Can you design us an arm that clamps to an operating table and holds the endoscope during keyhole surgery? We run surgical studies on phantoms. At the moment an assistant holds the camera for hours, and the picture wanders. The surgeon should steer the view without letting go of the instrument, whose flat handle is 4 to 10 mm thick. We and our partner labs will need about 50 a year. We service them ourselves, so they should come apart with ordinary tools. Aim for a middle-priced instrument, neither cheap nor a showpiece.

It has to hang on the standard 25 x 10 mm table rail, locked by hand with no more than 100 N. One person should carry it in one hand, so aim for 11.5 kg. Beside the table we have 350 mm along the rail, 300 mm out from it and 300 mm below its top. Our scopes are 10 mm with 300 mm working length, and have a neck 14 mm in diameter and 18.4 mm long below the eyepiece. Allow 1 kg for scope and camera. With the entry point 400 mm in from the rail and 250 mm above it, and 200 mm of scope outside, it must lean 30° from upright in every direction, and the camera end must manage 50 mm/s any way. Power is our 24 V, 150 W medical supply.

If power fails it stays put, but anyone must still be able to push it out of the way. It mustn't strain the incision or press hard on tissue, and it needs a stop button within reach. Somebody will lean on the camera end: 60 N down there may move it, but mustn't break it or pull it off the rail. Whatever touches the scope or the surgeon's hand goes through the autoclave. We also X-ray the phantom during runs, so whatever hangs over it should spoil the picture as little as possible.

# The design

**What the phantom and the rail ask for**

The entry point and the 30° lean put the scope's holding point between 450 and 644 mm from a shoulder that stands 277 mm above the rail. Links of 395 and 380 mm, never straighter than a 45° bend, reach √(395² + 380² + 2·395·380·cos 45°) = 716 mm.

At full stretch the shoulder carries about 14 N m. That is 1.2 kg of inner arm at 0.2 m, 0.7 kg of outer arm at 0.58 m, and 1.1 kg of holder, scope and camera at 0.72 m. The elbow carries about 5.5 N m. A 60 N hand at 704 mm from the swivel axis adds 42 N m.

**Keeping the drives out of the X-ray picture**

The obvious layout has a gear motor in each joint. The 24 V motor and brake that I use for the swivel weigh 0.77 kg and give 5 N m; the shoulder needs nearly three times that, and at the elbow such a motor would be steel above the phantom. A 20 mm oil cylinder with its rod weighs 0.19 kg. Pump, proportional valves, swivel motor, position sensors and boards therefore hang in a housing beside the table, and only two small cylinders with their lock valves go up.

- **Shoulder:** at 40 bar the cylinder pushes with 314 mm² × 4 MPa = 1,257 N. On a 35 mm crank the lever never falls below 24.6 mm, so it gives about 31 N m at worst, before friction. I rate it at 25.
- **Elbow:** the 16 mm cylinder lifts by pulling, on 173 mm², so 691 N. The worst lever on its 30 mm crank is 16.2 mm, which gives 11 N m. I rate it at 10.
- **Flow:** both joints at 15°/s need at most about 0.27 l/min of the pump's 0.4.
- **Swivel:** the motor's 5 N m passes through a 64:18 belt and becomes 17.8 N m. A slip clutch lets go at 4.9 N m.

**Letting the incision steer the scope**

Two more drives could tilt the scope, but any error in the stored entry point would then pull on the incision. I leave both tilt axes free, on 8 mm pins in PEEK bushes, and let the trocar guide the scope. A ball-ended probe on the arm's tip shows the controller where the entry point is.

The outer arm lies 73 mm beside the inner one, so they can fold past each other. An L-shaped holder brings the scope back across, to 58 mm on the other side. Pointing outward, the same holder would put it 204 mm aside, and 60 N would twist the inner arm with 12 N m instead of 3.5.

**Giving way without falling down**

A solenoid lock valve sits directly on each cylinder's weight-bearing port and shuts without power, so a leaking hose can't drop the arm while it stands still. A spring-applied brake holds the swivel motor.

Each port has its own relief. On the lowering side they open at 4 bar for the shoulder and 7 for the elbow. The shoulder can thus press down with only 264 mm² × 0.4 MPa × 35 mm = 3.7 N m, plus the arm's weight. On the lifting side 50 bar lets a leaning hand push the arm down. The stop button has two contacts, each dropping one of two relays in series.

**Holding on to a 25 mm rail**

With the arm swung along the rail, hand and weight together try to roll it with 56 N m. One hook 34 mm wide would need 56/0.034 = 1,650 N at its edge. Two clamps 218 mm apart need about 260 N each.

An eccentric lifts each jaw through 16 disc springs, which press with 820 N on a true rail and take up small differences. Both lips slope at 35° and wedge the rail against the hook's face. The hook's lip stands behind the rail even with the levers open, so the arm hangs safely before it is locked. Jaw, shoe and eccentric are hardened stainless 420, since they slide under load.

**A stiff post and two hollow arms**

A milled 24 mm deck in 6061 carries everything: clamps, handles, posts and the swivel bearings. The 7075 spindle has a 25 mm bore for hoses and leads and runs in two angular contact bearings 64 mm apart. Above it a milled foot and two 6 mm cheeks form the fork for the shoulder pin. The column's shells carry no load and are sintered in PA12, which needs no tooling for 50 sets.

Both arms are curved hollow bodies with 2 mm walls. Milling them from solid would turn most of the metal into chips, so each is investment-cast in A356 as two halves, with 1 mm of stock where seams and seats are machined. Carbon laminate would show less on X-ray, but would need inserts for every thread and pin. The model has aluminium, and its shadow stays an open point.

**Hoses, cords and leads through one turning joint**

Four 4 mm hoses and four leads rise through the spindle, kept apart by an acetal guide. Two sensor cords run in a tube on the swivel axis, where turning doesn't lengthen them. They use 45 and 69 mm of their sensors' 75. The elbow's cord also passes the shoulder, so software subtracts that share. Camera and light cables stay outside, in a clip on the inner arm.

**What is bought**

Cylinders, pump unit, valves, gear motor, bearings, belt, draw-wire sensors, springs and switches are catalogue types. The parts made for this arm are mostly turned or milled, with laser-cut sheet for housing, tray and drive plate.

**Building it and opening it again**

Bearings and boards go under the deck, then the spindle from above and the clutch from below. The belt goes on from below, then the drive plate with its motor, then the tray with the hydraulics. The inner arm is built up in its far half and pinned into the open fork. Hoses and cords are drawn in while base, column and arm are all open, and the system is bled. The near half, near cheek and shells close it, and the same pieces come off for service.

The scope's holder unplugs from the tip at a spring latch, and the probe unscrews by hand. The joystick clamps on the instrument and unplugs at the housing.

**Check against the brief**

- **Rail, 25 x 10:** met. The open mouth is 26.6 mm. A new table needs the jaw setting adjusted once, with a pin.
- **Locking by hand, 100 N:** the springs ask for about 2 N m, or 35 N at the grip, before friction. To be tested.
- **Mass, 11.5 kg:** missed. I estimate 12.6 kg. 1.1 kg must come out of the whole housing and the column frame, at some cost in stiffness and counterweight. Each handle sits 116 mm beside the swivel axis, so carrying it in one hand has to be tried too.
- **Room beside the table:** met for housing, clamps and plugs, with 287 mm along the rail, 235 mm out including a plug, and 259 mm below its top.
- **Entry point and 30° lean:** met by geometry, 644 mm needed and 716 available.
- **50 mm/s:** met. The slowest direction is straight out at 644 mm: 395·380·sin 67.6°/644 × 0.262 rad/s = 56 mm/s.
- **1 kg payload:** met, 14 N m against 25 and 5.5 against 10. How still the picture stays over hours is to be tested.
- **Scope and instrument handle:** met. The clip fits the 14 mm neck and is 18 mm wide, against 18.4; the joystick's throat is 12 mm wide, against 10, and its thumb screw closes it to 2, against 4.
- **24 V, 150 W:** met. All drives together take 4.3 A, or 103 W.
- **Power failure, pushing aside, stop button:** provided for; to be tested.
- **Straining the incision, pressing on tissue:** both to be tested. I estimate 16 N in the usual pose, but up to 44 N with the scope tilted 35°. It is more near the column, so the controller keeps the scope out of there. Sideways only the slip clutch sets the limit: without it the motor's 17.8 N m would push with 17.8/0.42 = 42 N where the scope is held. The scope turns in the incision, so with 200 of the 345 mm from clip to tip outside, its tip presses 200/145 times as hard as the clip is pushed. That would be 58 N at the tip, so the clutch is set to slip at 16 N × 145/200 × 0.42 m = 4.9 N m, with a spring balance that reads 12 N at the clip. This still holds the arm on a tilted table: at 15° and full stretch it needs 14 × sin 15° = 3.6 N m. On such a table the arm's weight also pushes downhill, at 0.42 m with about 7 × sin 15° = 1.8 N m, so the tip can then press with (4.9 + 1.8)/0.42 × 200/145 = 22 N. The incision takes clip and tip force together, 12 + 16 = 28 N on a level table and 16 + 22 = 38 N on this one, so I have to ask you what it may take before the tests. The clutch's disc spring is only 0.8 mm thick, so that 0.1 mm of wear on the linings costs about a tenth of its 260 N. Downward, pressure sensors on the weight-bearing lines let the controller stop at 15 N; the test must cover 35° too. If the 1 kg is centred 50 mm above the free pivots, a scope leaned 30° also rests on the incision with 9.8 × 50 × sin 30°/200 = 1.2 N.
- **60 N at the tip:** missed at the low end of my estimate, and to be tested. At full reach it tips the clamps with 60 × 0.586 = 35 N m. I estimate they hold 34 to 52, so at the low end they would give; about the rail, the weights of housing and loaded arm roughly cancel. Taking 1.1 kg off, about 0.1 m out from the rail, costs another 1.1 N m of counterweight. That makes 35 + 1.1 = 36.1 N m on rough weights, so disc springs that hold a fifth more, 43 N m at the low end, have to be worked out. They raise the 35 N at the grip to 35 × 43/34 = 44 N before friction, and with friction it must stay under 100 N. At the arm's lower stop the shoulder cylinder takes 56 N m / 24.6 mm = 2,300 N. Its rated 60 bar make only 314 mm² × 6 MPa = 1,885 N, so its eyes, rod and end cap have to be worked out with the maker, or a stop on the column must spare it. With the scope leaned 30° toward the clip's mouth, half of the 60 N pulls it outward, and I estimate that the clip alone lets go at about 30 N. An M4 thumb screw therefore crosses its mouth, 0.4 mm behind the neck. 30 N bends it with 30 × 15.2/4 = 114 N mm, or 38 MPa, which is little for steel.
- **Autoclave:** partly met. Holder, clip, thumb screw, probe and joystick come off for it, and their cycles are to be tested. The buttons on arm and column stay, so each arm comes with clear drapes of thin silicone sheet, which are tied loosely over them and autoclaved with the rest. The model leaves them out. Whether the stop button stays easy to see and strike under one is to be tested.
- **X-ray:** partly met. Pump, motor and boards are out of the picture, but the cast arms, the elbow's cylinder, lock valve and steel bearings, and the steel pins and thumb screw at the tip show. Elbow shaft and tip pivot would show more in steel, so both are 7075 aluminium, which bears the 60 N. The elbow's 60 × 0.38 + 5.5 = 28 N m shears the bored 20 mm shaft with 28,000/1,380 = 20 MPa, and its cylinder bends it with about as much. 60 × 0.119 = 7.1 N m bends the pivot with 7,100/377 = 19 MPa. Even trebled at keyway and holes, that is far below what 7075 stands. The probe is unscrewed for every autoclave run, so its thread sits in a steel insert. Trial X-rays must show before release whether you can work with these shadows; if not, the outer arm has to become carbon laminate.
- **Ordinary tools for service:** met for the screwed joints, with a hook spanner for the swivel's two lock nuts; missed for bonded inserts and the outer arm's bonded halves, which don't come apart. The outer arm's cover must be screwed on instead, with no bond to the tip pivot, and the arm's stiffness worked out again. The inserts need screws too, unless you agree to replace them with their castings.
- **Middle price:** not costed. Parts and assembly have to be priced for 50 a year, and your limit asked.

**Open points**

The model that follows doesn't have these changes yet.

- **Hold up release:** jaw springs, weight, outer arm's cover, bonded inserts, shoulder cylinder, price, and all questions and tests still open above.

design.py (build123d, millimetres) builds the pieces and their assembly, and ends with product, the parts list, where each made piece names the folder of its shop programs. Its other words: bodies: what moves as one, the first standing still; joins: how the copies of a body hold; joints: a tree, each at 0 in the pose drawn; stops: copies that meet at the end of a range; loops: pins that close a linkage; couples: gears, screws, belts and cables; followers: pushed along until they touch; cables: drawn only; order: each copy with the way it comes from, and how far; show: about six seconds of the product at work; stands: false if it is held, hung or bolted down; mounted: what a wall, door or bench holds; beside: lies by the product; yearly: how many are made in a year; spec: the ratings, loads, sizes and flows of such a product; drives: what moves each axis; tools: tool points with their payload; tolerances: datums, sizes and fits that matter, by piece. Part 1 of 5:

FILE: design.py
"""Table-mounted endoscope holder: three driven axes, two free ones, drives and sensors below table level."""

import functools
import math

from build123d import *


# Axes. The table lies toward -x. Link frames: X along the chord, Y toward the arm's back, Z along the hinges.
SHOULDER_X, SHOULDER_Z = 12, 246  # from the swivel axis and the top of the deck
INNER_LENGTH, OUTER_LENGTH = 395, 380
OUTER_PLANE, SCOPE_PLANE = 73, -58  # beside the middle of the inner arm
SWIVEL, LIFT, BEND, TILT, LEAN = -16, 50, -69, -21, 3  # working pose
SWIVEL_RANGE, LIFT_RANGE, BEND_RANGE, LEAN_RANGE = (-90, 90), (10, 100), (-155, -45), (-78, 80)

# Fits
RUN = 0.03  # off the shaft, for a running or locating fit
TIGHT = 0.03  # on the shaft, for a press fit
NIP = 0.02  # off the bore, for a dowel or a bearing's outer ring
PLASTIC_NIP = 0.08  # for a press fit in plastics
SEAT = 0.01  # on the shaft under a fixed inner ring (k5), off it under one that its nut draws up (g5)
BOND = 0.2  # on a milled seat that takes a bonded insert
GRINDING, HARD_ROOT = 0.2, 0.5  # stock on a diameter or face that is ground after hardening, and the radius at its root
LEAD_IN = 0.5
CAST_STOCK, CAST_FILLET = 1, 1  # on the machined faces of a casting, and at the roots of its bosses
DOWEL_D, DOWEL_SEAT, DOWEL_POSITION = 5, 6, 0.02

# Housing
DECK_TOP, DECK_T, DECK_R, DECK_FRONT, DECK_EDGE = 290, 24, 82, 113, 6
DECK_UNDER = DECK_TOP - DECK_T
EAR_BACK, EAR_TIP = 54, 128
SHELL_R, SHELL_FRONT, SHELL_CORNER, SHELL_T = 80, 106, 13.5, 1.5
GROOVE_W, GROOVE_DEPTH, GROOVE_PLAY = 2, 3, 0.25  # takes the edges of the shells
BOTTOM_T, BOTTOM_R, BOTTOM_FRONT = 8, 88, 110
BOTTOM_SINK, PAN_X, PAN_DEPTH = 5, -23, 5
SHELL_FOOT = BOTTOM_T - GROOVE_DEPTH
SHELL_H = DECK_UNDER + GROOVE_DEPTH - 0.5 - SHELL_FOOT
BAR_X, BAR_W, BAR_STEM, BAR_INSIDE, BAR_PIN = -27.5, 17, 11, 68, 73
BAR_H, BAR_DOWEL, BAR_DOWEL_HOLE = DECK_UNDER - BOTTOM_T, 4, 4.1
BAR_PINS = [(BAR_X, BAR_PIN), (BAR_X, -BAR_PIN)]
SHELL_GAP = BAR_STEM / 2 + 0.5
HANDLE_D, HANDLE_L, HANDLE_Y, HANDLE_STUD, HANDLE_TAP = 22, 110, 116, 14, 16.3
HANDLE_GROOVE = (19, 6, 8)  # diameter, from, to
BAY_X, BAY_DEPTH, SLOTS, SLOT_R, SLOT_DEPTH = -74, 13, [(-20, 40), (65, 42), (-107, 42)], 59, 18  # pockets under the deck

# Chassis
UPPER_POST_D, LOWER_POST_D, POST_STUD, POST_TAP, TOMMY_D, TOMMY_Z = 14, 10, 14, 12, 3, 24
POSTS = [(-92, 64), (-92, -64), (48, 44), (48, -44)]
PLATE_Z, PLATE_T = 146, 5
TRAY_Z, TRAY_T = 18, 3
TRAY_TOP = TRAY_Z + TRAY_T
UPPER_POST, LOWER_POST = DECK_UNDER - PLATE_Z - PLATE_T, PLATE_Z - TRAY_TOP
TAB_X, TAB_W, TAB_TOP = 61, 28, 87  # the tray's upright that carries the sockets
SOCKET_Z, SOCKET_HOLE, PLUG_HOLE = (46, 72), 16.2, 18

# Swivel
SPINDLE_D, SPINDLE_BORE, SPINDLE_HEAD, SPINDLE_THREAD = 40, 25, 55, 35
SPINDLE_END, SPINDLE_TOP, NUT_SEAT = 129, DECK_TOP + 2, 10.5
SWIVEL_BEARING_OD, SWIVEL_BEARING_W, SWIVEL_BEARING_Z = 62, 12, (200, 264)
TUBE_D, TUBE_FLANGE_D, TUBE_FLANGE_T, TUBE_PCD = 68, 90, 8, 79
TUBE_H = SWIVEL_BEARING_Z[1] + SWIVEL_BEARING_W - SWIVEL_BEARING_Z[0]
SEAL_Z, SEAL_W = 280, 8
FOOT_PCD, FOOT_PILOT, FOOT_SPIGOT, GUIDE_T = 42, 30, 3, 6
HUB_Z, HUB_FLANGE_D, HUB_FLANGE_T, HUB_SEAT = 139, 76, 16, 50
HUB_H = SWIVEL_BEARING_Z[0] - HUB_Z
DRUM_Z, STOP_Z, STOP_R, STOP_TAP, BUFFER_D = 141.5, PLATE_Z + PLATE_T / 2, 50, 12.5, 12
BUFFER_L = 5
SWIVEL_KEY, SWIVEL_KEY_L, SWIVEL_KEY_Z, SWIVEL_KEYWAY, KEY_SEAT = 5, 20, 169, SPINDLE_D / 2 + 2.3, 3
LINING_T, PULLEY_W, PULLEY_FLANGE, PRESSURE_T, SPRING_H, SPRING_T = 2, 18, 1.5, 3, 1.6, 0.8
CLUTCH_TAB, TAB_ROOT = 6, 22.5
PULLEY_Z = HUB_Z + HUB_FLANGE_T + LINING_T
PRESSURE_Z = PULLEY_Z + PULLEY_W + LINING_T
BELT_PITCH, BELT_W, BELT_TEETH, LARGE_TEETH, SMALL_TEETH = 5, 15, 75, 64, 18  # GT3 5M; six teeth of the small pulley are in mesh
MOTOR_X, MOTOR_PCD, MOTOR_BOSS, MOTOR_L, BRAKE_L, BRAKE_PCD, BELT_TAKE_UP = -76, 35, 20, 98, 24, 28, 2
MOTOR_SHAFT_D, PULLEY_HUB_D, PULLEY_HUB = 10, 19, 6

# Hydraulics and sensors
PUMP_AT, PUMP_FEET, MOUNT_H, MOUNT_STUD = (-22, -44), [(x, y) for x in (-40, 40) for y in (-15, 15)], 10, 10
PUMP_PORTS, PUMP_MOTOR_X, TANK_H = (-4, -16), 26, 48
MANIFOLD_AT, MANIFOLD_L, MANIFOLD_W, MANIFOLD_H = (-16, 46), 80, 40, 30
STATIONS, PORT_PITCH, PORT_D, GALLERY_Z, GALLERY_L, OUTLET_Z = (-24, 24), 7, 3, 7.5, 67, 17
VALVE_SCREWS = [(s + x, y) for s in STATIONS for x in (-11, 11) for y in (-13, 13)]
OUTLETS = [s + x for s in STATIONS for x in (-PORT_PITCH, PORT_PITCH)]
SENSED_OUTLETS, PRESSURE_SENSOR_L = (OUTLETS[0], OUTLETS[-1]), 8  # the two lines that bear the arm's weight are drilled through, and read at the back
MANIFOLD_SCREWS = [(x, y) for x in STATIONS for y in (-15.5, 15.5)]
RELIEF_H, VALVE_H, GALLERY_TAP, PORT_TAP, OUTLET_L = 14, 20, 10, 7, MANIFOLD_W / 2 + 2
VALVE_PORTS, PORT_RING, PORT_RING_SEAT, SEALING_RING_T = [(PORT_PITCH, 0), (0, PORT_PITCH), (-PORT_PITCH, 0), (0, -PORT_PITCH)], 1, 0.8, 1
SENSOR_OFFSET, SENSOR_BACK, SENSOR_FEET, SENSOR_SIDE = 6, 4.5, (4, 24), [(-8, 24), (8, 24)]
SWIVEL_SENSOR_X, SWIVEL_SENSOR_Y = -86, -37.5
FERRULE_D, FERRULE_L, SWIVEL_CORD_END, SHOULDER_CORD_END = 1.5, 2.5, 106, 10  # each cord's ferrule is bonded into its drum, at these angles
SHOULDER_DRUM_D, ELBOW_DRUM_D, IDLER_D, CORD_PULLEY_D, CORD_D = 56, 48, 28, 25, 0.8  # the two cords travel 45 and 69 of their sensors' 75

# Circuit boards
BOARD_W, BOARD_L, BOARD_T, BOARD_CORNER = 52, 112, 1.6, 2
BOARD_HOLES = [(x, y) for x in (-21, 21) for y in (-39, 39)]
STANDOFF_L = 25
PROCESSOR_Z = DECK_UNDER + BAY_DEPTH - STANDOFF_L
DRIVER_Z = PROCESSOR_Z - BOARD_T - STANDOFF_L
# connectors: series, ways, x, y, angle
PROCESSOR_PLUGS = {"link": ("XH", 14, 0, 50, 0), "swivel sensor": ("XH", 3, -20, 27, 90), "shoulder sensor": ("XH", 3, 15, -50, 0), "elbow sensor": ("XH", 3, 2, -50, 0),
                   "shoulder pressure": ("XH", 3, -11, -50, 0), "elbow pressure": ("XH", 3, 20, -24, 90), "joystick": ("XH", 8, -20, 6, 90), "set": ("XH", 4, -20, -17, 90)}
DRIVER_PLUGS = {"link": ("XH", 14, 0, 50, 0), "supply": ("VH", 2, 16, -49, 0), "pump": ("VH", 2, 19, 24, 90), "stop": ("PH", 4, 3, -50, 0), "release": ("XH", 4, -12, -50, 0),
                "motor": ("XH", 2, -20, 26, 90), "brake": ("XH", 2, -20, 16.5, 90), "locks": ("PH", 2, -20, 7.5, 90), "shoulder valve": ("XH", 5, -20, -23, 90), "elbow valve": ("XH", 5, -20, -5, 90)}
PLUG_SERIES = {"PH": (2, 3.9, 4.5, 8), "XH": (2.5, 5, 5.8, 10), "VH": (3.96, 4, 8.5, 15)}  # JST: pitch, added length, width, mated height

# Rail clamps, for the 25 x 10 side rail of an operating table
RAIL_H, RAIL_T, RAIL_L, RAIL_TOP = 25, 10, 300, -7  # clamp frame: origin at the front of the deck's underside
CLAMP_Y, BRACKET_W, BRACKET_H, BRACKET_LEG, BRACKET_DROP, BRACKET_WEB, BRACKET_WALL = 109, 38, 45, 27, 75, 10, 5
BRACKET_L = DECK_FRONT - EAR_BACK
BRACKET_SCREWS = [(33, -8), (33, 8)]
RAIL_CORNER, WEDGE, MOUTH_LEAD = 1.6, 35, 2  # both lips slope, and wedge the rail's back corners against the hook's face
HOOK_W, HOOK_T, HOOK_H, HOOK_TOP, HOOK_REACH, THROAT_R = 34, 5, 70, 2, 20.5, 4.2
HOOK_THROAT, HOOK_LIP = 10.6, 5.5  # below its slope the hook's lip stands upright behind the rail, so the arm hangs safe with both levers open
HOOK_SCREWS = [(y, z) for y in (-12, 12) for z in (-19, -63)]
WINDOW_Z = (-61.5, -26)
JAW_W, JAW_DEPTH, JAW_FOOT, JAW_WEB, JAW_ROOF, JAW_LIP, JAW_NOSE = 15, 23, -64, 8, 6, 2.4, 8  # open, the lips stand 26.6 apart
JAW_WAY, GUIDE_TOP, JAW_CORNER = JAW_W + 0.2, -2.5, 2.1
JAW_SEAT = RAIL_TOP - RAIL_H - 1.5
CAM_X, CAM_Z, CAM_SHAFT, CAM_D, THROW, OVER_CENTRE = 15, -48, 20, 8, 5.5, 8
# The cam lifts the jaw through a shoe, a plunger and a stack of disc springs: 530 N as the plunger leaves its stop, 820 N on a true rail, solid 1 further
DISC_D, DISC_BORE, DISCS, STACK_H, SQUEEZE = 14, 7.2, 16, 13.8, 1.4
SHOE_W, SHOE_T, SHOE_STUD, PLUNGER_D, PLUNGER_FLANGE = 14, 3, 9, 7, 4.5
SET_IN, SET_OUT, SETTING_HOLES, SETTING_HOLE, SETTING_WINDOW = 1, 2, 8, (2.5, 3), (14, 7)  # with the lever open, a pin turns the plunger on the shoe's stud, to suit the table's rail
SHOE_X, SHOE_Z = (JAW_WEB + JAW_DEPTH) / 2, CAM_Z + THROW * math.cos(math.radians(OVER_CENTRE)) + CAM_D / 2
PLUNGER_Z, PLUNGER_L = SHOE_Z + SHOE_T + SET_IN, PLUNGER_FLANGE + STACK_H + JAW_ROOF + SQUEEZE
STACK_SEAT = PLUNGER_Z + PLUNGER_FLANGE + STACK_H
LEVER_HUB_D, LEVER_HUB_L, CAM_HEAD_D, CAM_HEAD_T = 26, 15, 22, 2
LEVER_HUB_Y = BRACKET_W / 2 + 0.5
LEVER_Y = LEVER_HUB_Y + 8.5
STEM_D, GRIP_START, GRIP_L, GRIP_D = 8, 37, 37, 13
GRIP_GROOVE = (12, 14, 15)  # diameter, from, to
STEM_SEAT_D, STEM_ROOT, STEM_STUDS, GRIP_SEAT, GRIP_TAP = 8.1, 1, (9, 14), 12, 28  # the plain shank, not the studs, takes the bending
STEM_L = GRIP_START + GRIP_SEAT - STEM_ROOT
STOP_PIN_D, STOP_PIN_L, STOP_PIN_SEAT = 5, 20, 8
LEVER_STOPS = [(CAM_X - (STEM_D + STOP_PIN_D) / 2, CAM_Z + z) for z in (-22, 22)]
DETENT_D, DETENT_PITCH, DETENT_L, DETENT_BALL, DETENT_STROKE = 8, 1.25, 16, 4.5, 1.5  # holds the open lever against its stop, with about 6 N at the grip
DETENT_AT, DETENT_Y = (CAM_X + 3.8, CAM_Z + 26), LEVER_Y - STEM_D / 2 - 0.2

# Column
COLUMN_FRONT, COLUMN_BACK, COLUMN_W, NOSE_W, NOSE_END, COLUMN_CORNER = 50, 55, 80, 40, 24, 16
COLUMN_PROFILE = [(-60, 212), (-36, 216), (17, 290), (60, 250)]
COLUMN_WALL, COLUMN_EDGE, FORK_W, FORK_FRONT, FORK_SILL = 3, 10, 52.6, 39, 212
COLUMN_SCREWS, COLUMN_SINK = [(x, z) for x in (-7, 23) for z in (22, 160)], 3
SEAM_SCREWS, SEAM_Y = (22, 160), -4.5
STOP_BUTTON, BUTTON_HOLE = (-3, 140), 16.4
SET_BUTTON, SET_BUTTON_L = (12, 140), 12  # y and z on the column's back, and its depth
FOOT_Z, FOOT_H, FOOT_W, FOOT_X, FOOT_WEB = 2, 26, 53, (-40, 42), 12
CHEEK_T, CHEEK_FRONT, CHEEK_NOSE = 6, -24, 14
CHEEK_SCREWS, CHEEK_DOWELS, SPACER_AT, SPACER_D = [(0, 9), (35, 9), (35, 21)], [(24, 9), (-10, 9)], (35, 184), 12
SHOULDER_PIN_D, BUSH_OD, END_CAP_D, END_CAP_T = 15, 17, 23.5, 4
GUIDE_HOLE, CORD_TUBE_D, CORD_TUBE_WALL, CORD_TUBE_L = 4.5, 6, 1, 170
GUIDE_WAYS = {name: (8.5, 45 * k) for k, name in enumerate(("elbow hose 2", "elbow hose 1", "shoulder hose 2", "locks", "stop", "shoulder hose 1", "release", "set"))}  # radius, angle

# Cylinders: bore, rod, pin, eye radius, eye width, cap diameter, start of the bore, closed length
SHOULDER_CYLINDER, ELBOW_CYLINDER, STROKE = (20, 8, 8, 8, 10, 25, 40, 203.5), (16, 6, 8, 8, 8, 20, 28, 166.2), 50
SHOULDER_PORTS, ELBOW_PORTS = [(26, -90, 0), (120, 180, 180)], [(102, 0, 180), (20, 0, 135)]  # place, side and heading of the port that bears the arm's weight, and of the other's banjo
LOCK_T, LOCK_HOSE, LOCK_COIL_END, LOCK_TAP = 12, (17, -9.5), 34, 5.7  # the lock valve on the first port: thickness, end of its hose fitting, end of its coil, depth of the port
SHOULDER_ANCHOR, ROD_PLANE, SHOULDER_CRANK, SHOULDER_CRANK_ANGLE = (-30, 20), 12, 35, -51
ELBOW_ANCHOR, ELBOW_CRANK, EYE_PLAY = (211, 57), 30, 0.5
ANCHOR_FACES = {1: 4.4, -1: -16}  # of the bosses beside the elbow cylinder's eye and the cord pulley

# Links: end circles (centre, radius), radii of back and belly (negative where hollow), half thickness at each axis, edge radius
FOOT_CENTRE, FOOT_R, HEAD_CENTRE, HEAD_R = (2, -4), 48, (INNER_LENGTH + 2, 8), 47
INNER_FORM = ((FOOT_CENTRE, FOOT_R), (HEAD_CENTRE, HEAD_R), 660, -235, (25, 28), 19)
OUTER_FORM = (((0, 0), 28), ((OUTER_LENGTH, 0), 13), -246, 326, (15, 12.5), 11.5)
CAP_FORM, CAP_TOP, CAP_EDGE, CAP_WALL = (((-22, 11), 26), ((1, 5), 38), 120, 120), 41, 11, 2.5
LINK_WALL = 2
CRANK_T, SHOULDER_HUB_D, IDLER_SEAT_D, SHOULDER_HUB_L, DRUM_FACE = 12, 22, 24, 50.8, -10.5
CRANK_DOWEL, ARM_PIN_D, ARM_PIN_L = (70, 46), 8, 40
SEAM_DOWEL, SEAM_DOWEL_D, SEAM_DOWEL_L, SEAM_SLOT_L = (439, 8), 4, 12, 5  # the anchor pin locates the near half, and this dowel, in a slot, only keeps it from turning
SEAM_PADS, SHELL_PLAY = [(120, 24), (300, 72), SEAM_DOWEL], 0.3  # bosses on the seam, and the near half's clearance on hub and crank dowel
RELEASE_CONNECTOR = (342, 22), -20, (12, 7, 4)  # in-line, on the far wall: place, angle, size
FOOT_SCREW_R, FOOT_SCREW_ANGLES, FOOT_SCREW_Z, HEAD_SCREW, HEAD_SCREW_Z, SHELL_TAP = 21, (-45, 95), -24.8, (361, -5), -20, 13.5  # under the column's ear and the elbow cap
CRANK_WINDOWS = (29, (44, 13))  # radius of the curved one, centre of the round one
GUARD_ANGLES = (-62, -204)  # the crank's bright rim stands in the open foot
HEEL_ANGLE, HEEL, NOTCH_ANGLES, NOTCH_Z = -133, 17.5, (-55, -218), (-16, 18)  # the foot is open for hoses, cords and lead over the shoulder's whole range
CORD_PLANE, DRUM_PLANE, HOSE_PLANES = -13.2, -8.25, (9.5, 14.5)
CABLE_CLIP_AT, CABLE_CLIP_ANGLE, CABLE_CLIP_SEAT, CABLE_CLIP_H, CABLE_CLIP_T, CABLE_WAY = (162, 51), -20, 27, 11, 8, 7.5

# Elbow
RING_SEAT, RING_D, RING_FLANGE_D, RING_FLANGE_T, RING_L = 28.5, 40, 58, 5, 8.5
ELBOW_SHAFT_D, ELBOW_BEARING_OD, ELBOW_BEARING_W, ELBOW_BEARING_Z, ELBOW_SHOULDER = 20, 32, 7, 25, 23.5
WAVE_WASHER, FLOAT = (31.6, 26.4, 0.4, 1.6), 0.02  # outside, bore, sheet and fitted height, behind the near outer ring, and that ring's play in its seat
ELBOW_CRANK_Z, ELBOW_CRANK_T, ELBOW_KEY, ELBOW_KEYWAY = 4.5, 14, 6, ELBOW_SHAFT_D / 2 + 3.3
STACK_NIP, DRUM_HUB_D, DRUM_SCREW_Z, DRUM_FLAT, LEAD_HOLE = 0.5, 32, -7.6, 9, 5  # the shaft ends short of its bearing, so the end cap clamps the stack
CAP_BORE, PRY_NOTCH = 58.6, (12, 2)
RING_GROOVE_D, CAP_GROOVE_D = 55, 55.6  # the near ring's groove is shallower, so its O-ring grips the cap's printed bore
COLLAR_D, COLLAR_Z, COLLAR_LIP, COLLAR_L = 58, 34, 11, 23.5
COUPLING_Z, COUPLING_THREAD, COUPLING_T, COUPLING_PILOT, DRIVE_PIN_R = 50, 46, 8, 16, 14.5
RELIEF_D, RELIEF_END = COUPLING_THREAD + 0.6, COLLAR_LIP + 4
ARM_HUB_D, ARM_HUB_FLATS, ARM_HUB_L, ELBOW_SHAFT_BORE, COUPLING_END = 38, 33, 12, 12, COUPLING_Z + 10
SOCKET_L, SOCKET_FLANGE, PLUG_SEAT, CONTACT_RINGS = 10, 1, 18, (0, 1.9, 3.8, 5.7)  # the coupling's socket lies on the pilot's end and its plug on a step in the hub; radii of their contacts
DRIVE_PIN_L, DRIVE_SLOT_L, DRIVE_SLOT_DEPTH = 14, 6, 10  # one pin, so the arm fits one way; it is 2 in its slot when the collar's thread catches
RELEASE_AT, RELEASE_D, RELEASE_SEAT, RELEASE_FLOOR = (325, -39), 12, 8.5, 3.5  # the button is sunk into the near flank, under the thumb of the hand that holds the arm
HUB_RIBS, HUB_SEAT_CORNER = (-130, -40, 50), 2.7  # in the outer arm: ribs from the seat of the hub, and that seat's corners
LIP_START, LIP_END, LIP_INSET, LIP_H = 36, 24, 2.4, 2.5  # the bonding lip: its distance from elbow, tip and outline, and its height

# Tip and gimbal
TIP_FACE = OUTER_PLANE - OUTER_FORM[4][1]
TIP_D, TIP_L, TIP_COLLAR_D, TIP_NOSE_D, TIP_COLLAR_L = 16, 17.5, 21, 17, 10
SHANK_L, SHANK_COLLAR, LATCH_Z, LATCH_GROOVE = 15, 1.5, -5, (6, 3.2)  # the gimbal plugs into the tip
LATCH_ANGLE, LATCH_D, LATCH_PITCH, LATCH_L, LATCH_PIN = -48, 6, 0.75, 10, 3
PROBE_ANGLE, PROBE_REACH, PROBE_D, PROBE_BALL = -2, 55, 5, 9
PROBE_SEAT_D, PROBE_STUD, PROBE_WAY = 5.1, 7, 6
PROBE_INSERT_D, PROBE_INSERT_L = 4.8, 6  # steel thread for the probe, in the aluminium pivot
PIVOT_D, PIVOT_BUSH_OD, PIVOT_L, KNOB_D, KNOB_T = 8, 10, 14.2, 16, 7
HOLDER_T, HOLDER_H, HOLDER_OFFSET, HOLDER_TAIL, HOLDER_EDGE = 12, 16, 32, 13, 2
HOLDER_Z = TIP_FACE - TIP_COLLAR_L - SHANK_COLLAR - PIVOT_L / 2  # middle of the short leg
CLIP_COLLAR, CLIP_STUD = 2, 8
CLIP_FACE = HOLDER_OFFSET - PIVOT_L / 2 - CLIP_COLLAR
SCOPE_NECK, CLIP_T, CLIP_D, CLIP_WALL, CLIP_MOUTH, CLIP_GRIP = 14, 18, 23, 2.5, 12.5, 0.1
CLIP_SLOT_W, CLIP_SLOT_END, CLIP_TIP, CLIP_LEAD = 9, 14.5, -15, 25  # long arms: the scope goes in and out with about 30 N
KEEPER_X, KEEPER_L, KEEPER_GAP = -9.4, 25, 15.2  # a thumb screw between the clip's ears closes the mouth behind the neck
GRIP_CORD_D, GRIP_CORD_PROUD, GRIP_CORD_ANGLE = 3, 0.6, 100  # a silicone cord in each arm presses on the neck, and holds the scope's roll with about 0.2 N m

# Joystick
JOYSTICK_AT, JOYSTICK_L, JOYSTICK_W, JOYSTICK_H, JOYSTICK_CLAMP_H = (150, -110), 56, 22, 16, 21
JOYSTICK_SCREWS, STICK_HOLE, KEYS_X, KEY_HOLE = [(-24, 6), (24, -6)], 12.1, (-15.5, 15.5), 6.1  # one key on each side of the stick
JOYSTICK_EDGE, JOYSTICK_ROOM, JOYSTICK_ROOM_L, JOYSTICK_LEAD_Z, JOYSTICK_LEAD_D = 2, 13, 40, 4, 4.2
SADDLE_T, SADDLE_L, SADDLE_THROAT, THUMB_SCREW_Z, THUMB_SCREW_L = 3, 20, (-5, 7), 10.5, 16  # straddles an instrument's handle, 4 to 10 thick

PITCH = {3: 0.5, 4: 0.7, 5: 0.8, 6: 1, 8: 1, 10: 1.5, 12: 1}  # M8 and M12 are the fine threads of the oil ports and the release button
TAP_DEPTH = {3: 7, 4: 8.5, 5: 9.5, 6: 10}  # where nothing else is said
CLEARANCE = {3: 3.4, 4: 4.5, 5: 5.5, 6: 6.6}
COUNTERBORE = {4: 8, 5: 9.5, 6: 11}
COUNTERSINK = {3: 6.8, 4: 9, 5: 11.2}
UP = (Align.CENTER, Align.CENTER, Align.MIN)
DOWN = (Align.CENTER, Align.CENTER, Align.MAX)


def polar(radius, angle, centre=(0, 0)):
    return centre[0] + radius * math.cos(math.radians(angle)), centre[1] + radius * math.sin(math.radians(angle))


def bolt_circle(diameter, count, start=0):
    return [polar(diameter / 2, start + 360 * k / count) for k in range(count)]


def facing(point, normal):
    """A place whose z looks out of a face."""
    return Location(Plane(point, z_dir=normal))


def tapped(size, depth=None):
    """A blind tapped hole at each of the current locations, drilled two pitches deeper than its thread."""
    depth = depth or TAP_DEPTH[size]
    Cylinder(size / 2, depth, align=DOWN, mode=Mode.SUBTRACT)
    Cylinder((size - PITCH[size]) / 2, depth + 2 * PITCH[size], align=DOWN, mode=Mode.SUBTRACT)


def blind(diameter, depth):
    Cylinder(diameter / 2, depth, align=DOWN, mode=Mode.SUBTRACT)


def reamed(diameter, depth, drilled=None):
    """A blind reamed hole; its pilot hole goes on under the reamer."""
    blind(diameter, depth)
    blind(round(diameter - 0.2, 1), drilled or depth + 1)


def lead_in(diameter):
    Cone(diameter / 2, diameter / 2 + LEAD_IN, LEAD_IN, align=DOWN, mode=Mode.SUBTRACT)


def ferrule_hole(diameter, angle, z):
    """In the bottom of a drum's groove, for the end of a sensor's cord."""
    with Locations(facing((*polar(diameter / 2, angle), z), (*polar(1, angle), 0))):
        blind(FERRULE_D, FERRULE_L)


def half_section(*corners):
    """The sketch of a turned piece from (diameter, z) corners; a third figure chamfers the corner, or rounds it if negative."""
    points = [(corner[0] / 2, corner[1]) for corner in corners]
    with BuildSketch(Plane.XZ) as section:
        Polygon(*points, align=None)
        for point, corner in zip(points, corners):
            if len(corner) > 2:
                vertex = section.vertices().sort_by_distance(point)[0]
                chamfer(vertex, corner[2]) if corner[2] > 0 else fillet(vertex, -corner[2])
    return section.sketch


def stud(size, root, length):
    """Corners of a threaded stud with its relief, from the shoulder at root to the axis; a negative length points down."""
    relief, minor = root + math.copysign(2, length), size - 1.4 * PITCH[size]
    return [(minor, root), (minor, relief), (size, relief), (size, root + length, 0.6 * PITCH[size]), (0, root + length)]


def housing_plan(radius, front, corner):
    """The housing's D: round about the swivel axis, flat toward the table."""
    with BuildSketch() as plan:
        Circle(radius)
        Rectangle(front, 2 * radius, align=(Align.MAX, Align.CENTER))
        fillet(plan.vertices().group_by(Axis.X)[0], corner)
    return plan.sketch


def shell_plan(offset):
    return housing_plan(SHELL_R + offset, SHELL_FRONT + offset, SHELL_CORNER + offset)


def shell_band(outside, inside):
    """The band that follows the housing's wall, between two offsets from its outer face."""
    return shell_plan(outside) - shell_plan(inside)


def flank(start, end, radius, side):
    """Three points of the arc that touches two circles on one side."""
    (a, ra), (b, rb) = (Vector(start[0]), start[1]), (Vector(end[0]), end[1])
    to_a, to_b, span = abs(radius - ra), abs(radius - rb), (b - a).length
    way, along = (b - a) / span, (to_a**2 - to_b**2 + span**2) / (2 * span)
    centre = a + way * along - Vector(-way.Y, way.X) * math.copysign(math.sqrt(to_a**2 - along**2), radius * side)
    p, q = (a - centre).normalized(), (b - centre).normalized()
    return [centre + v * abs(radius) for v in (p, (p + q).normalized(), q)]


def link_outline(start, end, back, belly, inset=0):
    """Two round ends joined by two tangent arcs."""
    start, end = (start[0], start[1] - inset), (end[0], end[1] - inset)
    top, bottom = flank(start, end, back - inset, 1), flank(start, end, belly - inset, -1)
    with BuildSketch() as outline:
        with BuildLine():
            ThreePointArc(*top)
            ThreePointArc(top[2], polar(end[1], 0, end[0]), bottom[2])
            ThreePointArc(*bottom[::-1])
            ThreePointArc(bottom[0], polar(start[1], 180, start[0]), top[0])
        make_face()
    return outline.sketch


@functools.cache
def link_body(form, inset=0):
    """A curved link that tapers in thickness and is rounded all over; with an inset, the room inside it."""
    start, end, back, belly, (near, far), edge = form
    slope = (far - near) / end[0][0]
    with BuildPart() as link:
        extrude(link_outline(start, end, back, belly, inset), amount=2 * near, both=True)
        for side in (1, -1):
            split(bisect_by=Plane((0, 0, side * (near - inset)), z_dir=(-slope, 0, side)), keep=Keep.BOTTOM)
        fillet([e for face in link.faces().filter_by(GeomType.PLANE) for e in face.edges()], edge - inset)
    return link.part


# ---------------------------------------------------------------- Housing

TUBE_SCREWS = bolt_circle(TUBE_PCD, 6, 30)
STANDOFFS = [(BAY_X + x, y) for x, y in BOARD_HOLES]
EAR_SCREWS = [(x - DECK_FRONT, side * CLAMP_Y + y) for side in (1, -1) for x, y in BRACKET_SCREWS]
DECK_TAPS = {"bearing tube": (5, 10, 0, TUBE_SCREWS), "posts": (5, POST_STUD + 2, 0, POSTS), "clamps": (6, 12, 0, EAR_SCREWS), "boards": (3, 7, BAY_DEPTH, STANDOFFS)}  # size, depth, face, places


def make_deck():
    with BuildPart() as deck:
        with BuildSketch() as plan:
            add(housing_plan(DECK_R, DECK_FRONT, 1))
            with Locations((-DECK_FRONT, 0)):
                Rectangle(BRACKET_L, 2 * EAR_TIP, align=(Align.MIN, Align.CENTER))
            fillet([v for v in plan.vertices() if abs(v.Y) > EAR_TIP - 1], DECK_EDGE + 1)
            fillet([v for v in plan.vertices() if abs(v.X + EAR_BACK) < 1 and abs(v.Y) < DECK_R + 1], 10)
        extrude(amount=DECK_T)
        fillet(deck.edges().group_by(Axis.Z)[-1], DECK_EDGE)
        extrude(shell_band(GROOVE_PLAY, GROOVE_PLAY - GROOVE_W), amount=GROOVE_DEPTH, mode=Mode.SUBTRACT)
        with BuildSketch():  # bay for the boards
            with Locations((BAY_X, 0)):
                RectangleRounded(54, 108, 7)
        extrude(amount=BAY_DEPTH, mode=Mode.SUBTRACT)
        with BuildSketch():  # lightening pockets
            for start, arc in SLOTS:
                SlotArc(CenterArc((0, 0), SLOT_R, start, arc), 24)
        extrude(amount=SLOT_DEPTH, mode=Mode.SUBTRACT)
        Hole((SPINDLE_HEAD + 3) / 2)
        with Locations(Rot(180, 0, 0)):  # one bore takes the seal and the bearing tube
            blind(TUBE_D, SEAL_Z + SEAL_W - DECK_UNDER)
            lead_in(TUBE_D)
        for size, depth, z, points in DECK_TAPS.values():
            with Locations([facing((x, y, z), (0, 0, -1)) for x, y in points]):
                tapped(size, depth)
        with Locations([facing((x, y, 0), (0, 0, -1)) for x, y in BAR_PINS]):
            blind(BAR_DOWEL_HOLE, BAR_DOWEL + 1)
        with Locations([facing((-EAR_BACK, y, DECK_T / 2), (1, 0, 0)) for y in (HANDLE_Y, -HANDLE_Y)]):
            tapped(10, HANDLE_TAP)
    return deck.part


def make_bottom_plate():
    with BuildPart() as plate:
        extrude(housing_plan(BOTTOM_R, BOTTOM_FRONT, 14), amount=BOTTOM_T)
        extrude(Pos(0, 0, SHELL_FOOT) * shell_band(GROOVE_PLAY, GROOVE_PLAY - GROOVE_W), amount=GROOVE_DEPTH, mode=Mode.SUBTRACT)
        with BuildSketch(Plane.XY.offset(BOTTOM_T)):  # drip pan
            with Locations((PAN_X, 0)):
                RectangleRounded(118, 128, 16)
        extrude(amount=-PAN_DEPTH, mode=Mode.SUBTRACT)
        with Locations([facing((x, y, 0), (0, 0, -1)) for x, y in POSTS]):
            CounterBoreHole(CLEARANCE[5] / 2, COUNTERBORE[5] / 2, BOTTOM_SINK)
        with Locations([(x, y, BOTTOM_T) for x, y in BAR_PINS]):
            blind(BAR_DOWEL_HOLE, BAR_DOWEL + 1)
    return plate.part


def make_front_shell():
    with BuildPart() as shell:
        extrude(shell_band(0, -SHELL_T), amount=SHELL_H)
        split(bisect_by=Plane.YZ.offset(BAR_X - SHELL_GAP), keep=Keep.BOTTOM)
    return shell.part


def make_rear_shell():
    with BuildPart() as shell:
        extrude(shell_band(0, -SHELL_T), amount=SHELL_H)
        split(bisect_by=Plane.YZ.offset(BAR_X + SHELL_GAP), keep=Keep.TOP)
        with Locations([facing((SHELL_R, 0, z - SHELL_FOOT), (1, 0, 0)) for z in SOCKET_Z]):  # ways for the plugs
            blind(PLUG_HOLE, 5)
    return shell.part


def make_side_bar():
    """A tee whose head laps the edges of both shells; the origin is on its dowels."""
    with BuildPart() as bar:
        with BuildSketch():
            with Locations((0, BAR_INSIDE - BAR_PIN)):
                Rectangle(BAR_STEM, DECK_R - BAR_INSIDE, align=(Align.CENTER, Align.MIN))
            with Locations((0, DECK_R - BAR_PIN)):
                Rectangle(BAR_W, DECK_R - SHELL_R - 0.2, align=(Align.CENTER, Align.MAX))
        extrude(amount=BAR_H)
        with Locations(Pos(0, 0, BAR_H), Rot(180, 0, 0)):
            reamed(BAR_DOWEL - NIP, 2 * BAR_DOWEL)
    return bar.part


def make_handle():
    neck, start, end = HANDLE_GROOVE
    with BuildPart() as handle:
        revolve(half_section((0, HANDLE_L), (HANDLE_D, HANDLE_L, -4), (HANDLE_D, end), (neck, end), (neck, start), (HANDLE_D, start), (HANDLE_D, 3, 1), (16, 3), (16, 0), *stud(10, 0, -HANDLE_STUD)), Axis.Z)
    return handle.part


def make_post(diameter, length):
    with BuildPart() as post:
        revolve(half_section((0, 0), (diameter, 0, 0.3), (diameter, length, 0.3), *stud(5, length, POST_STUD)), Axis.Z)
        with Locations(Rot(180, 0, 0)):
            tapped(5, POST_TAP)
        with Locations(facing((diameter / 2, 0, TOMMY_Z), (1, 0, 0))):  # for a tommy bar
            Hole(TOMMY_D / 2)
    return post.part


def make_upper_post():
    return make_post(UPPER_POST_D, UPPER_POST)


def make_lower_post():
    return make_post(LOWER_POST_D, LOWER_POST)


def chassis_plan(half_width, back):
    """Drive plate and tray: they reach all four posts and leave the sides open for the leads."""
    with BuildSketch() as plan:
        Polygon((-101, 72), (-83, 72), (-83, half_width), (32, half_width), (back, 48), (back, -48), (32, -half_width), (-83, -half_width), (-83, -72), (-101, -72), align=None)
        fillet([v for v in plan.vertices() if abs(v.Y) > 71 and v.X < -100], 8)
    return plan.sketch


MOTOR_SCREWS = [(MOTOR_X + x, y) for x, y in bolt_circle(MOTOR_PCD, 4, 45)]
SWIVEL_SENSOR_SCREWS = [(SWIVEL_SENSOR_X + z, SWIVEL_SENSOR_Y + y) for y, z in SENSOR_SIDE]


def make_drive_plate():
    with BuildPart() as plate:
        with BuildSketch():
            add(chassis_plan(58, 58))
            Circle(HUB_FLANGE_D / 2 + 2.5, mode=Mode.SUBTRACT)
            with BuildSketch(mode=Mode.SUBTRACT):  # the stop buffer swings here and meets the two ends
                Circle(STOP_R)
                split(bisect_by=Plane.YZ.offset(-BUFFER_D / 2))
            with Locations((MOTOR_X, 0)):
                Circle(MOTOR_BOSS / 2 + 0.1, mode=Mode.SUBTRACT)
            with Locations(MOTOR_SCREWS + SWIVEL_SENSOR_SCREWS):
                Circle(CLEARANCE[4] / 2, mode=Mode.SUBTRACT)
            with Locations(POSTS):  # the whole plate slides to tighten the belt, and the lower posts clamp it
                SlotCenterToCenter(BELT_TAKE_UP, CLEARANCE[5], mode=Mode.SUBTRACT)
        extrude(amount=PLATE_T)
    return plate.part


PUMP_MOUNTS = [(PUMP_AT[0] + x, PUMP_AT[1] + y) for x, y in PUMP_FEET]
MANIFOLD_MOUNTS = [(MANIFOLD_AT[0] + x, MANIFOLD_AT[1] + y) for x, y in MANIFOLD_SCREWS]
SENSOR_MOUNTS = [(side * (SENSOR_OFFSET + x), 0) for side in (-1, 1) for x in SENSOR_FEET]
TAB_BEND = TAB_X - TRAY_T  # where the bend begins


def tray_plan():
    with BuildSketch() as plan:
        add(chassis_plan(67, 55))
        Rectangle(TAB_BEND, TAB_W, align=(Align.MIN, Align.CENTER))
        with Locations((MOTOR_X, 0)):  # reaches the brake's screws
            Circle(19, mode=Mode.SUBTRACT)
        with Locations(PUMP_MOUNTS + MANIFOLD_MOUNTS + SENSOR_MOUNTS):
            Circle(CLEARANCE[4] / 2, mode=Mode.SUBTRACT)
        with Locations(POSTS):
            Circle(CLEARANCE[5] / 2, mode=Mode.SUBTRACT)
    return plan.sketch


def make_tray():
    with BuildPart() as tray:
        extrude(tray_plan(), amount=TRAY_T)
        with BuildSketch(Plane.XZ):
            with Locations((TAB_BEND, 2 * TRAY_T)):
                Circle(2 * TRAY_T)
                Circle(TRAY_T, mode=Mode.SUBTRACT)
                Rectangle(20, 20, align=(Align.MIN, Align.MAX), mode=Mode.INTERSECT)
            with Locations((TAB_X, 2 * TRAY_T)):
                Rectangle(TRAY_T, TAB_TOP - TRAY_Z - 2 * TRAY_T, align=(Align.MIN, Align.MIN))
        extrude(amount=TAB_W / 2, both=True)
        with Locations([facing((TAB_X + TRAY_T, 0, z - TRAY_Z), (1, 0, 0)) for z in SOCKET_Z]):
            blind(SOCKET_HOLE, TRAY_T)
    return tray.part


# ---------------------------------------------------------------- Swivel

FOOT_BOLTS = bolt_circle(FOOT_PCD, 4, 45)
TUBE_FLANGE_Z = DECK_UNDER - TUBE_FLANGE_T - SWIVEL_BEARING_Z[0]


def make_bearing_tube():
    seat, w, top = SWIVEL_BEARING_OD - NIP, SWIVEL_BEARING_W, TUBE_FLANGE_Z + TUBE_FLANGE_T
    with BuildPart() as tube:
        revolve(half_section((seat, 0, LEAD_IN), (TUBE_D, 0, 0.5), (TUBE_D, TUBE_FLANGE_Z), (TUBE_FLANGE_D, TUBE_FLANGE_Z, 0.5), (TUBE_FLANGE_D, top, 0.5), (TUBE_D - 3 * RUN, top),
                             (TUBE_D - 3 * RUN, TUBE_H, LEAD_IN), (seat, TUBE_H, LEAD_IN), (seat, TUBE_H - w), (57, TUBE_H - w), (57, w), (seat, w)), Axis.Z)
        with Locations(TUBE_SCREWS):
            Hole(CLEARANCE[5] / 2)
    return tube.part


def make_spindle():
    lower, upper, top = SWIVEL_BEARING_Z[0] - SPINDLE_END, SWIVEL_BEARING_Z[1] + SWIVEL_BEARING_W - SPINDLE_END, SPINDLE_TOP - SPINDLE_END
    with BuildPart() as spindle:
        revolve(half_section((SPINDLE_BORE, 0, 1), (SPINDLE_THREAD, 0, 1), (SPINDLE_THREAD, NUT_SEAT), (32.6, NUT_SEAT), (32.6, NUT_SEAT + 3), (SPINDLE_D - RUN, NUT_SEAT + 3, LEAD_IN), (SPINDLE_D - RUN, lower - 1),
                             (SPINDLE_D - SEAT, lower), (SPINDLE_D - SEAT, upper - SWIVEL_BEARING_W - 1), (SPINDLE_D + SEAT, upper - SWIVEL_BEARING_W), (SPINDLE_D + SEAT, upper),
                             (46, upper), (46, upper + 2), (SPINDLE_HEAD, upper + 2, 1), (SPINDLE_HEAD, top, 0.5), (FOOT_PILOT, top, LEAD_IN),
                             (FOOT_PILOT, top - FOOT_SPIGOT - GUIDE_T), (SPINDLE_BORE, top - FOOT_SPIGOT - GUIDE_T)), Axis.Z)
        with BuildSketch(Plane((0, SPINDLE_D / 2, SWIVEL_KEY_Z - SPINDLE_END), x_dir=(0, 0, 1), z_dir=(0, 1, 0))):
            SlotOverall(SWIVEL_KEY_L, SWIVEL_KEY)
        extrude(amount=-KEY_SEAT, mode=Mode.SUBTRACT)
        with Locations([(x, y, top) for x, y in FOOT_BOLTS]):
            tapped(5)
    return spindle.part


def tab_groove():  # for the pressure plate's tab
    with BuildSketch(Plane.YZ.offset(TAB_ROOT)) as groove:
        with Locations((0, HUB_H - 9)):
            SlotCenterToCenter(2 * (HUB_Z + HUB_H - PRESSURE_Z - 8), CLUTCH_TAB + 0.4, 90)
    return groove.sketch


def make_clutch_hub():
    """Carries the slip clutch; its flange is the drum of the swivel sensor and takes the stop screw"""
    drum = DRUM_Z - HUB_Z
    with BuildPart() as hub:
        revolve(half_section((SPINDLE_D, 0, LEAD_IN), (HUB_FLANGE_D, 0, 0.3), (HUB_FLANGE_D, drum - 1), (HUB_FLANGE_D - 2, drum - 1), (HUB_FLANGE_D - 2, drum + 1), (HUB_FLANGE_D, drum + 1),
                             (HUB_FLANGE_D, HUB_FLANGE_T, 0.3), (HUB_SEAT, HUB_FLANGE_T), (HUB_SEAT, HUB_H - 2, 1), (47, HUB_H - 2), (47, HUB_H), (SPINDLE_D, HUB_H, LEAD_IN)), Axis.Z)
        Box(SWIVEL_KEY, SWIVEL_KEYWAY, HUB_H, align=(Align.CENTER, Align.MIN, Align.MIN), mode=Mode.SUBTRACT)
        with Locations(facing((HUB_FLANGE_D / 2, 0, STOP_Z - HUB_Z), (1, 0, 0))):
            tapped(6, STOP_TAP)
        ferrule_hole(HUB_FLANGE_D - 2, SWIVEL_CORD_END, drum)
        extrude(tab_groove(), amount=5, mode=Mode.SUBTRACT)
    return hub.part


def make_ring(outside, bore, thickness):
    with BuildPart() as ring:
        with BuildSketch():
            Circle(outside / 2)
            Circle(bore / 2, mode=Mode.SUBTRACT)
        extrude(amount=thickness)
    return ring.part


def make_friction_lining():
    return make_ring(HUB_FLANGE_D, HUB_SEAT + 0.5, LINING_T)


def make_pressure_plate():
    with BuildPart() as plate:
        with BuildSketch():
            Circle(HUB_FLANGE_D / 2)
            Circle(HUB_SEAT / 2 + 0.25, mode=Mode.SUBTRACT)
            with Locations((TAB_ROOT + 0.4, 0)):
                Rectangle(5, CLUTCH_TAB, align=(Align.MIN, Align.CENTER))
        extrude(amount=PRESSURE_T)
    return plate.part


def make_manifold():
    """Pressure and return galleries run lengthwise under both valves; each valve's two outlets leave at the side"""
    with BuildPart() as block:
        Box(MANIFOLD_L, MANIFOLD_W, MANIFOLD_H, align=UP)
        with Locations([facing((-MANIFOLD_L / 2, y, GALLERY_Z), (-1, 0, 0)) for y in (-PORT_PITCH, PORT_PITCH)]):
            blind(8 - PITCH[8], GALLERY_L)
            blind(8, GALLERY_TAP)
        with Locations([(x, y, MANIFOLD_H) for x in STATIONS for y in (-PORT_PITCH, PORT_PITCH)]):
            blind(PORT_D, MANIFOLD_H - GALLERY_Z)
        with Locations([(0, y, MANIFOLD_H) for y in (-PORT_PITCH, PORT_PITCH)]):
            blind(5 - PITCH[5], MANIFOLD_H - GALLERY_Z)
            blind(5, PORT_TAP)
        for x in OUTLETS:
            with Locations(facing((x, -MANIFOLD_W / 2, OUTLET_Z), (0, -1, 0))):
                blind(5 - PITCH[5], MANIFOLD_W if x in SENSED_OUTLETS else OUTLET_L)
                blind(5, PORT_TAP)
        with Locations([facing((x, MANIFOLD_W / 2, OUTLET_Z), (0, 1, 0)) for x in SENSED_OUTLETS]):
            blind(5, PORT_TAP)
        with Locations([(x, 0, MANIFOLD_H) for x in OUTLETS]):
            blind(PORT_D, MANIFOLD_H - OUTLET_Z)
        with Locations([(x, y, MANIFOLD_H) for x, y in VALVE_SCREWS]):
            tapped(3)
        with Locations([facing((x, y, 0), (0, 0, -1)) for x, y in MANIFOLD_SCREWS]):
            tapped(4)
    return block.part


def make_board():
    with BuildPart() as board:
        with BuildSketch():
            RectangleRounded(BOARD_W, BOARD_L, BOARD_CORNER)
            with Locations(BOARD_HOLES):
                Circle(1.6, mode=Mode.SUBTRACT)
        extrude(amount=BOARD_T)
    return board.part


def make_driver_board():
    with BuildPart() as board:
        add(make_board())
        with Locations([Pos(x, y) * Rot(0, 0, angle) for series, _, x, y, angle in DRIVER_PLUGS.values() if series == "VH"]):
            with GridLocations(PLUG_SERIES["VH"][0], 0, 2, 1):  # pins of the power connectors
                Hole(1.7 / 2)
    return board.part


def make_processor_board():
    return make_board()


# ---------------------------------------------------------------- Rail clamps


def bracket_channel():  # for the deck screws
    with BuildSketch(Plane.YZ.offset(BRACKET_L)) as channel:
        with Locations((0, -BRACKET_WEB)):
            RectangleRounded(BRACKET_W - 2 * BRACKET_WALL, BRACKET_H + 3, 6.5, align=(Align.CENTER, Align.MAX))
    return channel.sketch


def jaw_guide():
    with BuildSketch(Plane.YZ) as guide:
        with Locations((0, GUIDE_TOP)):
            RectangleRounded(JAW_WAY, BRACKET_DROP + 3, 4.5, align=(Align.CENTER, Align.MAX))
    return guide.sketch


def setting_window():  # in the guide's back wall, where the plunger's flange stands with the lever open
    with BuildSketch(Plane.YZ.offset(JAW_DEPTH)) as window:
        with Locations((0, PLUNGER_Z + PLUNGER_FLANGE / 2 - 2 * THROW + (SET_OUT - SET_IN) / 2)):
            SlotOverall(*SETTING_WINDOW)
    return window.sketch


def make_clamp_bracket():
    with BuildPart() as bracket:
        with BuildSketch(Plane.XZ) as side:
            Polygon((0, 0), (0, -BRACKET_DROP), (BRACKET_LEG, -BRACKET_DROP), (BRACKET_LEG, -BRACKET_H), (BRACKET_L, -BRACKET_H), (BRACKET_L, 0), align=None)
            fillet(side.vertices().sort_by_distance((BRACKET_LEG, -BRACKET_H))[0], 6.5)
        extrude(amount=BRACKET_W / 2, both=True)
        extrude(bracket_channel(), amount=BRACKET_LEG - BRACKET_L, mode=Mode.SUBTRACT)
        extrude(jaw_guide(), amount=JAW_DEPTH, mode=Mode.SUBTRACT)
        extrude(setting_window(), amount=BRACKET_LEG - JAW_DEPTH, mode=Mode.SUBTRACT)
        with Locations([facing((CAM_X, s * BRACKET_W / 2, CAM_Z), (0, s, 0)) for s in (1, -1)]):
            blind(CAM_SHAFT, BRACKET_W / 2)
            lead_in(CAM_SHAFT)
        with Locations([facing((x, s * BRACKET_W / 2, z), (0, s, 0)) for x, z in LEVER_STOPS for s in (1, -1)]):
            reamed(STOP_PIN_D - NIP, STOP_PIN_SEAT)
        with Locations(facing((DETENT_AT[0], BRACKET_W / 2, DETENT_AT[1]), (0, 1, 0))):  # the detent goes into the lever's side, and is set from the other
            blind(DETENT_D, BRACKET_W)
        with Locations([facing((0, y, z), (-1, 0, 0)) for y, z in HOOK_SCREWS]):
            tapped(4)
        with Locations([(x, y, 0) for x, y in BRACKET_SCREWS]):
            blind(CLEARANCE[6], 2 * BRACKET_WEB)
        with Locations([facing((x, y, -BRACKET_WEB), (0, 0, -1)) for x, y in BRACKET_SCREWS]):
            Cylinder(COUNTERBORE[6] / 2, 8, align=UP, mode=Mode.SUBTRACT)
    return bracket.part


def on_wedge(z):
    """The point at this height on the slope that touches the rail's nearer back corner."""
    beyond = abs(z - RAIL_TOP + RAIL_H / 2) - RAIL_H / 2 + RAIL_CORNER
    return RAIL_CORNER - HOOK_T - RAIL_T - RAIL_CORNER / math.cos(math.radians(WEDGE)) + beyond * math.tan(math.radians(WEDGE)), z

def make_clamp_hook():
    """Hangs over the top of the 25 x 10 table rail."""
    lip, roof, upright = RAIL_TOP - HOOK_LIP, HOOK_TOP - HOOK_T, -HOOK_T - HOOK_THROAT
    knee = roof + (upright - on_wedge(roof)[0]) / math.tan(math.radians(WEDGE))
    with BuildPart() as hook:
        with BuildSketch(Plane.XZ) as side:
            Polygon((0, HOOK_TOP), (-HOOK_REACH, HOOK_TOP), (-HOOK_REACH, lip), (upright, lip), (upright, knee), on_wedge(roof), (-HOOK_T, roof), (-HOOK_T, -HOOK_H), (0, -HOOK_H), align=None)
            fillet([v for v in side.vertices() if knee - 0.1 < v.Y < roof + 0.1], THROAT_R)
            chamfer(side.vertices().sort_by_distance((upright, lip))[0], LEAD_IN)
            chamfer(side.vertices().sort_by_distance((-HOOK_REACH, lip))[0], MOUTH_LEAD)
        extrude(amount=HOOK_W / 2, both=True)
        with BuildSketch(Plane.YZ):
            with Locations((0, sum(WINDOW_Z) / 2)):
                RectangleRounded(JAW_W + 1, WINDOW_Z[1] - WINDOW_Z[0], 3.2)
        extrude(amount=-HOOK_T, mode=Mode.SUBTRACT)
        with Locations([facing((-HOOK_T, y, z), (-1, 0, 0)) for y, z in HOOK_SCREWS]):
            CounterSinkHole(CLEARANCE[4] / 2, COUNTERSINK[4] / 2, HOOK_T, 90)
    return hook.part


def make_clamp_jaw():
    """Slides in the bracket; its fork holds springs, plunger, shoe and cam, and its lip closes behind the rail."""
    lip, root, back, top = RAIL_TOP - RAIL_H + JAW_LIP, JAW_SEAT - JAW_NOSE - 3, JAW_DEPTH - 0.1, STACK_SEAT + JAW_ROOF
    floor, front = SHOE_Z - CAM_D - SQUEEZE - SET_OUT - 0.1, CAM_X - THROW - CAM_D / 2 - 0.5  # the cam draws a jaw that sticks down by this floor
    with BuildPart() as jaw:
        with BuildSketch(Plane.XZ) as side:
            Polygon((0.1, JAW_FOOT), (back, JAW_FOOT), (back, top), (0.1, top), (0.1, JAW_SEAT), on_wedge(JAW_SEAT), on_wedge(lip), (-HOOK_REACH, lip),
                    (-HOOK_REACH, JAW_SEAT - JAW_NOSE), (0.1, root), align=None)
            fillet(side.vertices().sort_by_distance((0, root))[0], 4)
            fillet([v for v in side.vertices() if abs(v.Y - JAW_SEAT) < 0.1], JAW_CORNER)
            chamfer(side.vertices().sort_by_distance((-HOOK_REACH, lip))[0], MOUTH_LEAD)
            with Locations((front, floor)):
                RectangleRounded(JAW_DEPTH, SHOE_Z - floor + 0.3, 4.1, align=(Align.MIN, Align.MIN), mode=Mode.SUBTRACT)
            with Locations((JAW_WEB, STACK_SEAT)):
                Rectangle(JAW_DEPTH, STACK_SEAT - SHOE_Z + CAM_D / 2, align=(Align.MIN, Align.MAX), mode=Mode.SUBTRACT)
                Circle(JAW_CORNER, align=(Align.CENTER, Align.MAX), mode=Mode.SUBTRACT)  # clears the corner for the top disc
        extrude(amount=JAW_W / 2, both=True)
        with Locations((SHOE_X, 0, top)):
            blind(DISC_BORE, JAW_ROOF)
    return jaw.part


def jaw_shoe_blank(stock):
    """Square, so that it can't turn in the jaw; stock is left on its sole for grinding."""
    relief, *thread = stud(5, SHOE_T, SHOE_STUD)
    with BuildPart() as blank:
        with Locations((0, 0, -stock)):
            Box(SHOE_W, SHOE_W, SHOE_T + stock, align=UP)
        revolve(half_section((0, 0), (SHOE_W / 2, 0), (SHOE_W / 2, SHOE_T), (*relief, -HARD_ROOT), *thread), Axis.Z)
    return blank.part


def make_jaw_shoe():
    """Hardened; its ground sole rides on the cam, in silicone grease"""
    return jaw_shoe_blank(0)


def make_jaw_plunger():
    """Guides the disc springs, whose friction keeps its setting on the shoe's stud"""
    with BuildPart() as plunger:
        revolve(half_section((0, 0), (DISC_D, 0, 0.3), (DISC_D, PLUNGER_FLANGE), (PLUNGER_D, PLUNGER_FLANGE), (PLUNGER_D, PLUNGER_L, 0.3), (0, PLUNGER_L)), Axis.Z)
        with Locations(Pos(0, 0, PLUNGER_L), Rot(180, 0, 0)):
            tapped(5, SHOE_STUD + 1)
        with Locations([facing((x, y, PLUNGER_FLANGE / 2), (x, y, 0)) for x, y in bolt_circle(DISC_D, SETTING_HOLES)]):
            blind(*SETTING_HOLE)
    return plunger.part


def cam_centre(side):
    return polar(THROW, 180 + side * OVER_CENTRE)


def cam_blank():
    end = LEVER_HUB_Y + LEVER_HUB_L
    with BuildPart() as blank:
        revolve(half_section((0, -BRACKET_W / 2), (CAM_SHAFT - RUN, -BRACKET_W / 2, LEAD_IN), (CAM_SHAFT - RUN, end - CAM_HEAD_T), (CAM_HEAD_D, end - CAM_HEAD_T), (CAM_HEAD_D, end, 0.5), (0, end)), Axis.Z)
    return blank.part


def make_eccentric(side):
    """z runs outward from the middle of the bracket, and the lever hangs along +x. Its cam is hardened and ground."""
    half = JAW_WAY / 2
    with BuildPart() as shaft:
        add(cam_blank())
        with Locations(cam_centre(side)):
            add(revolve(half_section((CAM_D, -half, -HARD_ROOT), (2 * CAM_SHAFT, -half), (2 * CAM_SHAFT, half), (CAM_D, half, -HARD_ROOT)), Axis.Z, mode=Mode.PRIVATE), mode=Mode.SUBTRACT)
        with Locations(facing((CAM_SHAFT / 2, 0, LEVER_Y), (1, 0, 0))):
            blind(STEM_SEAT_D, CAM_SHAFT / 2 - STEM_ROOT)
            Hole(3)
    return shaft.part


def make_far_eccentric():
    return make_eccentric(1)


def make_near_eccentric():
    return make_eccentric(-1)


def make_lever_hub():
    with BuildPart() as hub:
        revolve(half_section((CAM_SHAFT, 0, 0.3), (LEVER_HUB_D, 0, 0.5), (LEVER_HUB_D, LEVER_HUB_L, 1), (CAM_HEAD_D + 0.2, LEVER_HUB_L), (CAM_HEAD_D + 0.2, LEVER_HUB_L - CAM_HEAD_T),
                             (CAM_SHAFT, LEVER_HUB_L - CAM_HEAD_T)), Axis.Z)
        with Locations(facing((LEVER_HUB_D / 2, 0, LEVER_Y - LEVER_HUB_Y), (1, 0, 0))):
            blind(STEM_SEAT_D, LEVER_HUB_D / 2)
        with Locations(facing((0, LEVER_HUB_D / 2, LEVER_Y - LEVER_HUB_Y), (0, 1, 0))):  # set screws
            Hole(1.5)
    return hub.part


def make_lever_stem():
    with BuildPart() as stem:
        revolve(half_section(*stud(6, 0, -STEM_STUDS[0])[::-1], (STEM_D, 0, 0.3), (STEM_D, STEM_L, 0.3), *stud(6, STEM_L, STEM_STUDS[1])), Axis.Z)
    return stem.part


def make_lever_grip():
    neck, start, end = GRIP_GROOVE
    with BuildPart() as grip:
        revolve(half_section((0, 0), (11, 0, 0.5), (GRIP_D, start), (neck, start), (neck, end), (GRIP_D, end), (GRIP_D, GRIP_L, -2), (0, GRIP_L)), Axis.Z)
        with Locations(Rot(180, 0, 0)):
            blind(STEM_SEAT_D, GRIP_SEAT)
            tapped(6, GRIP_TAP)
    return grip.part


# ---------------------------------------------------------------- Column

CHEEK_OUTSIDE = FOOT_W / 2 + CHEEK_T
CLEVIS_FLOOR = SHOULDER_ANCHOR[1] - 9


def clevis():  # for the shoulder cylinder's eye
    with BuildSketch(Plane.XY.offset(CLEVIS_FLOOR)) as slot:
        with Locations((SHOULDER_ANCHOR[0] + 9.5, ROD_PLANE)):
            RectangleRounded(24, SHOULDER_CYLINDER[4] + 0.4, 2.1, align=(Align.MAX, Align.CENTER))
    return slot.sketch
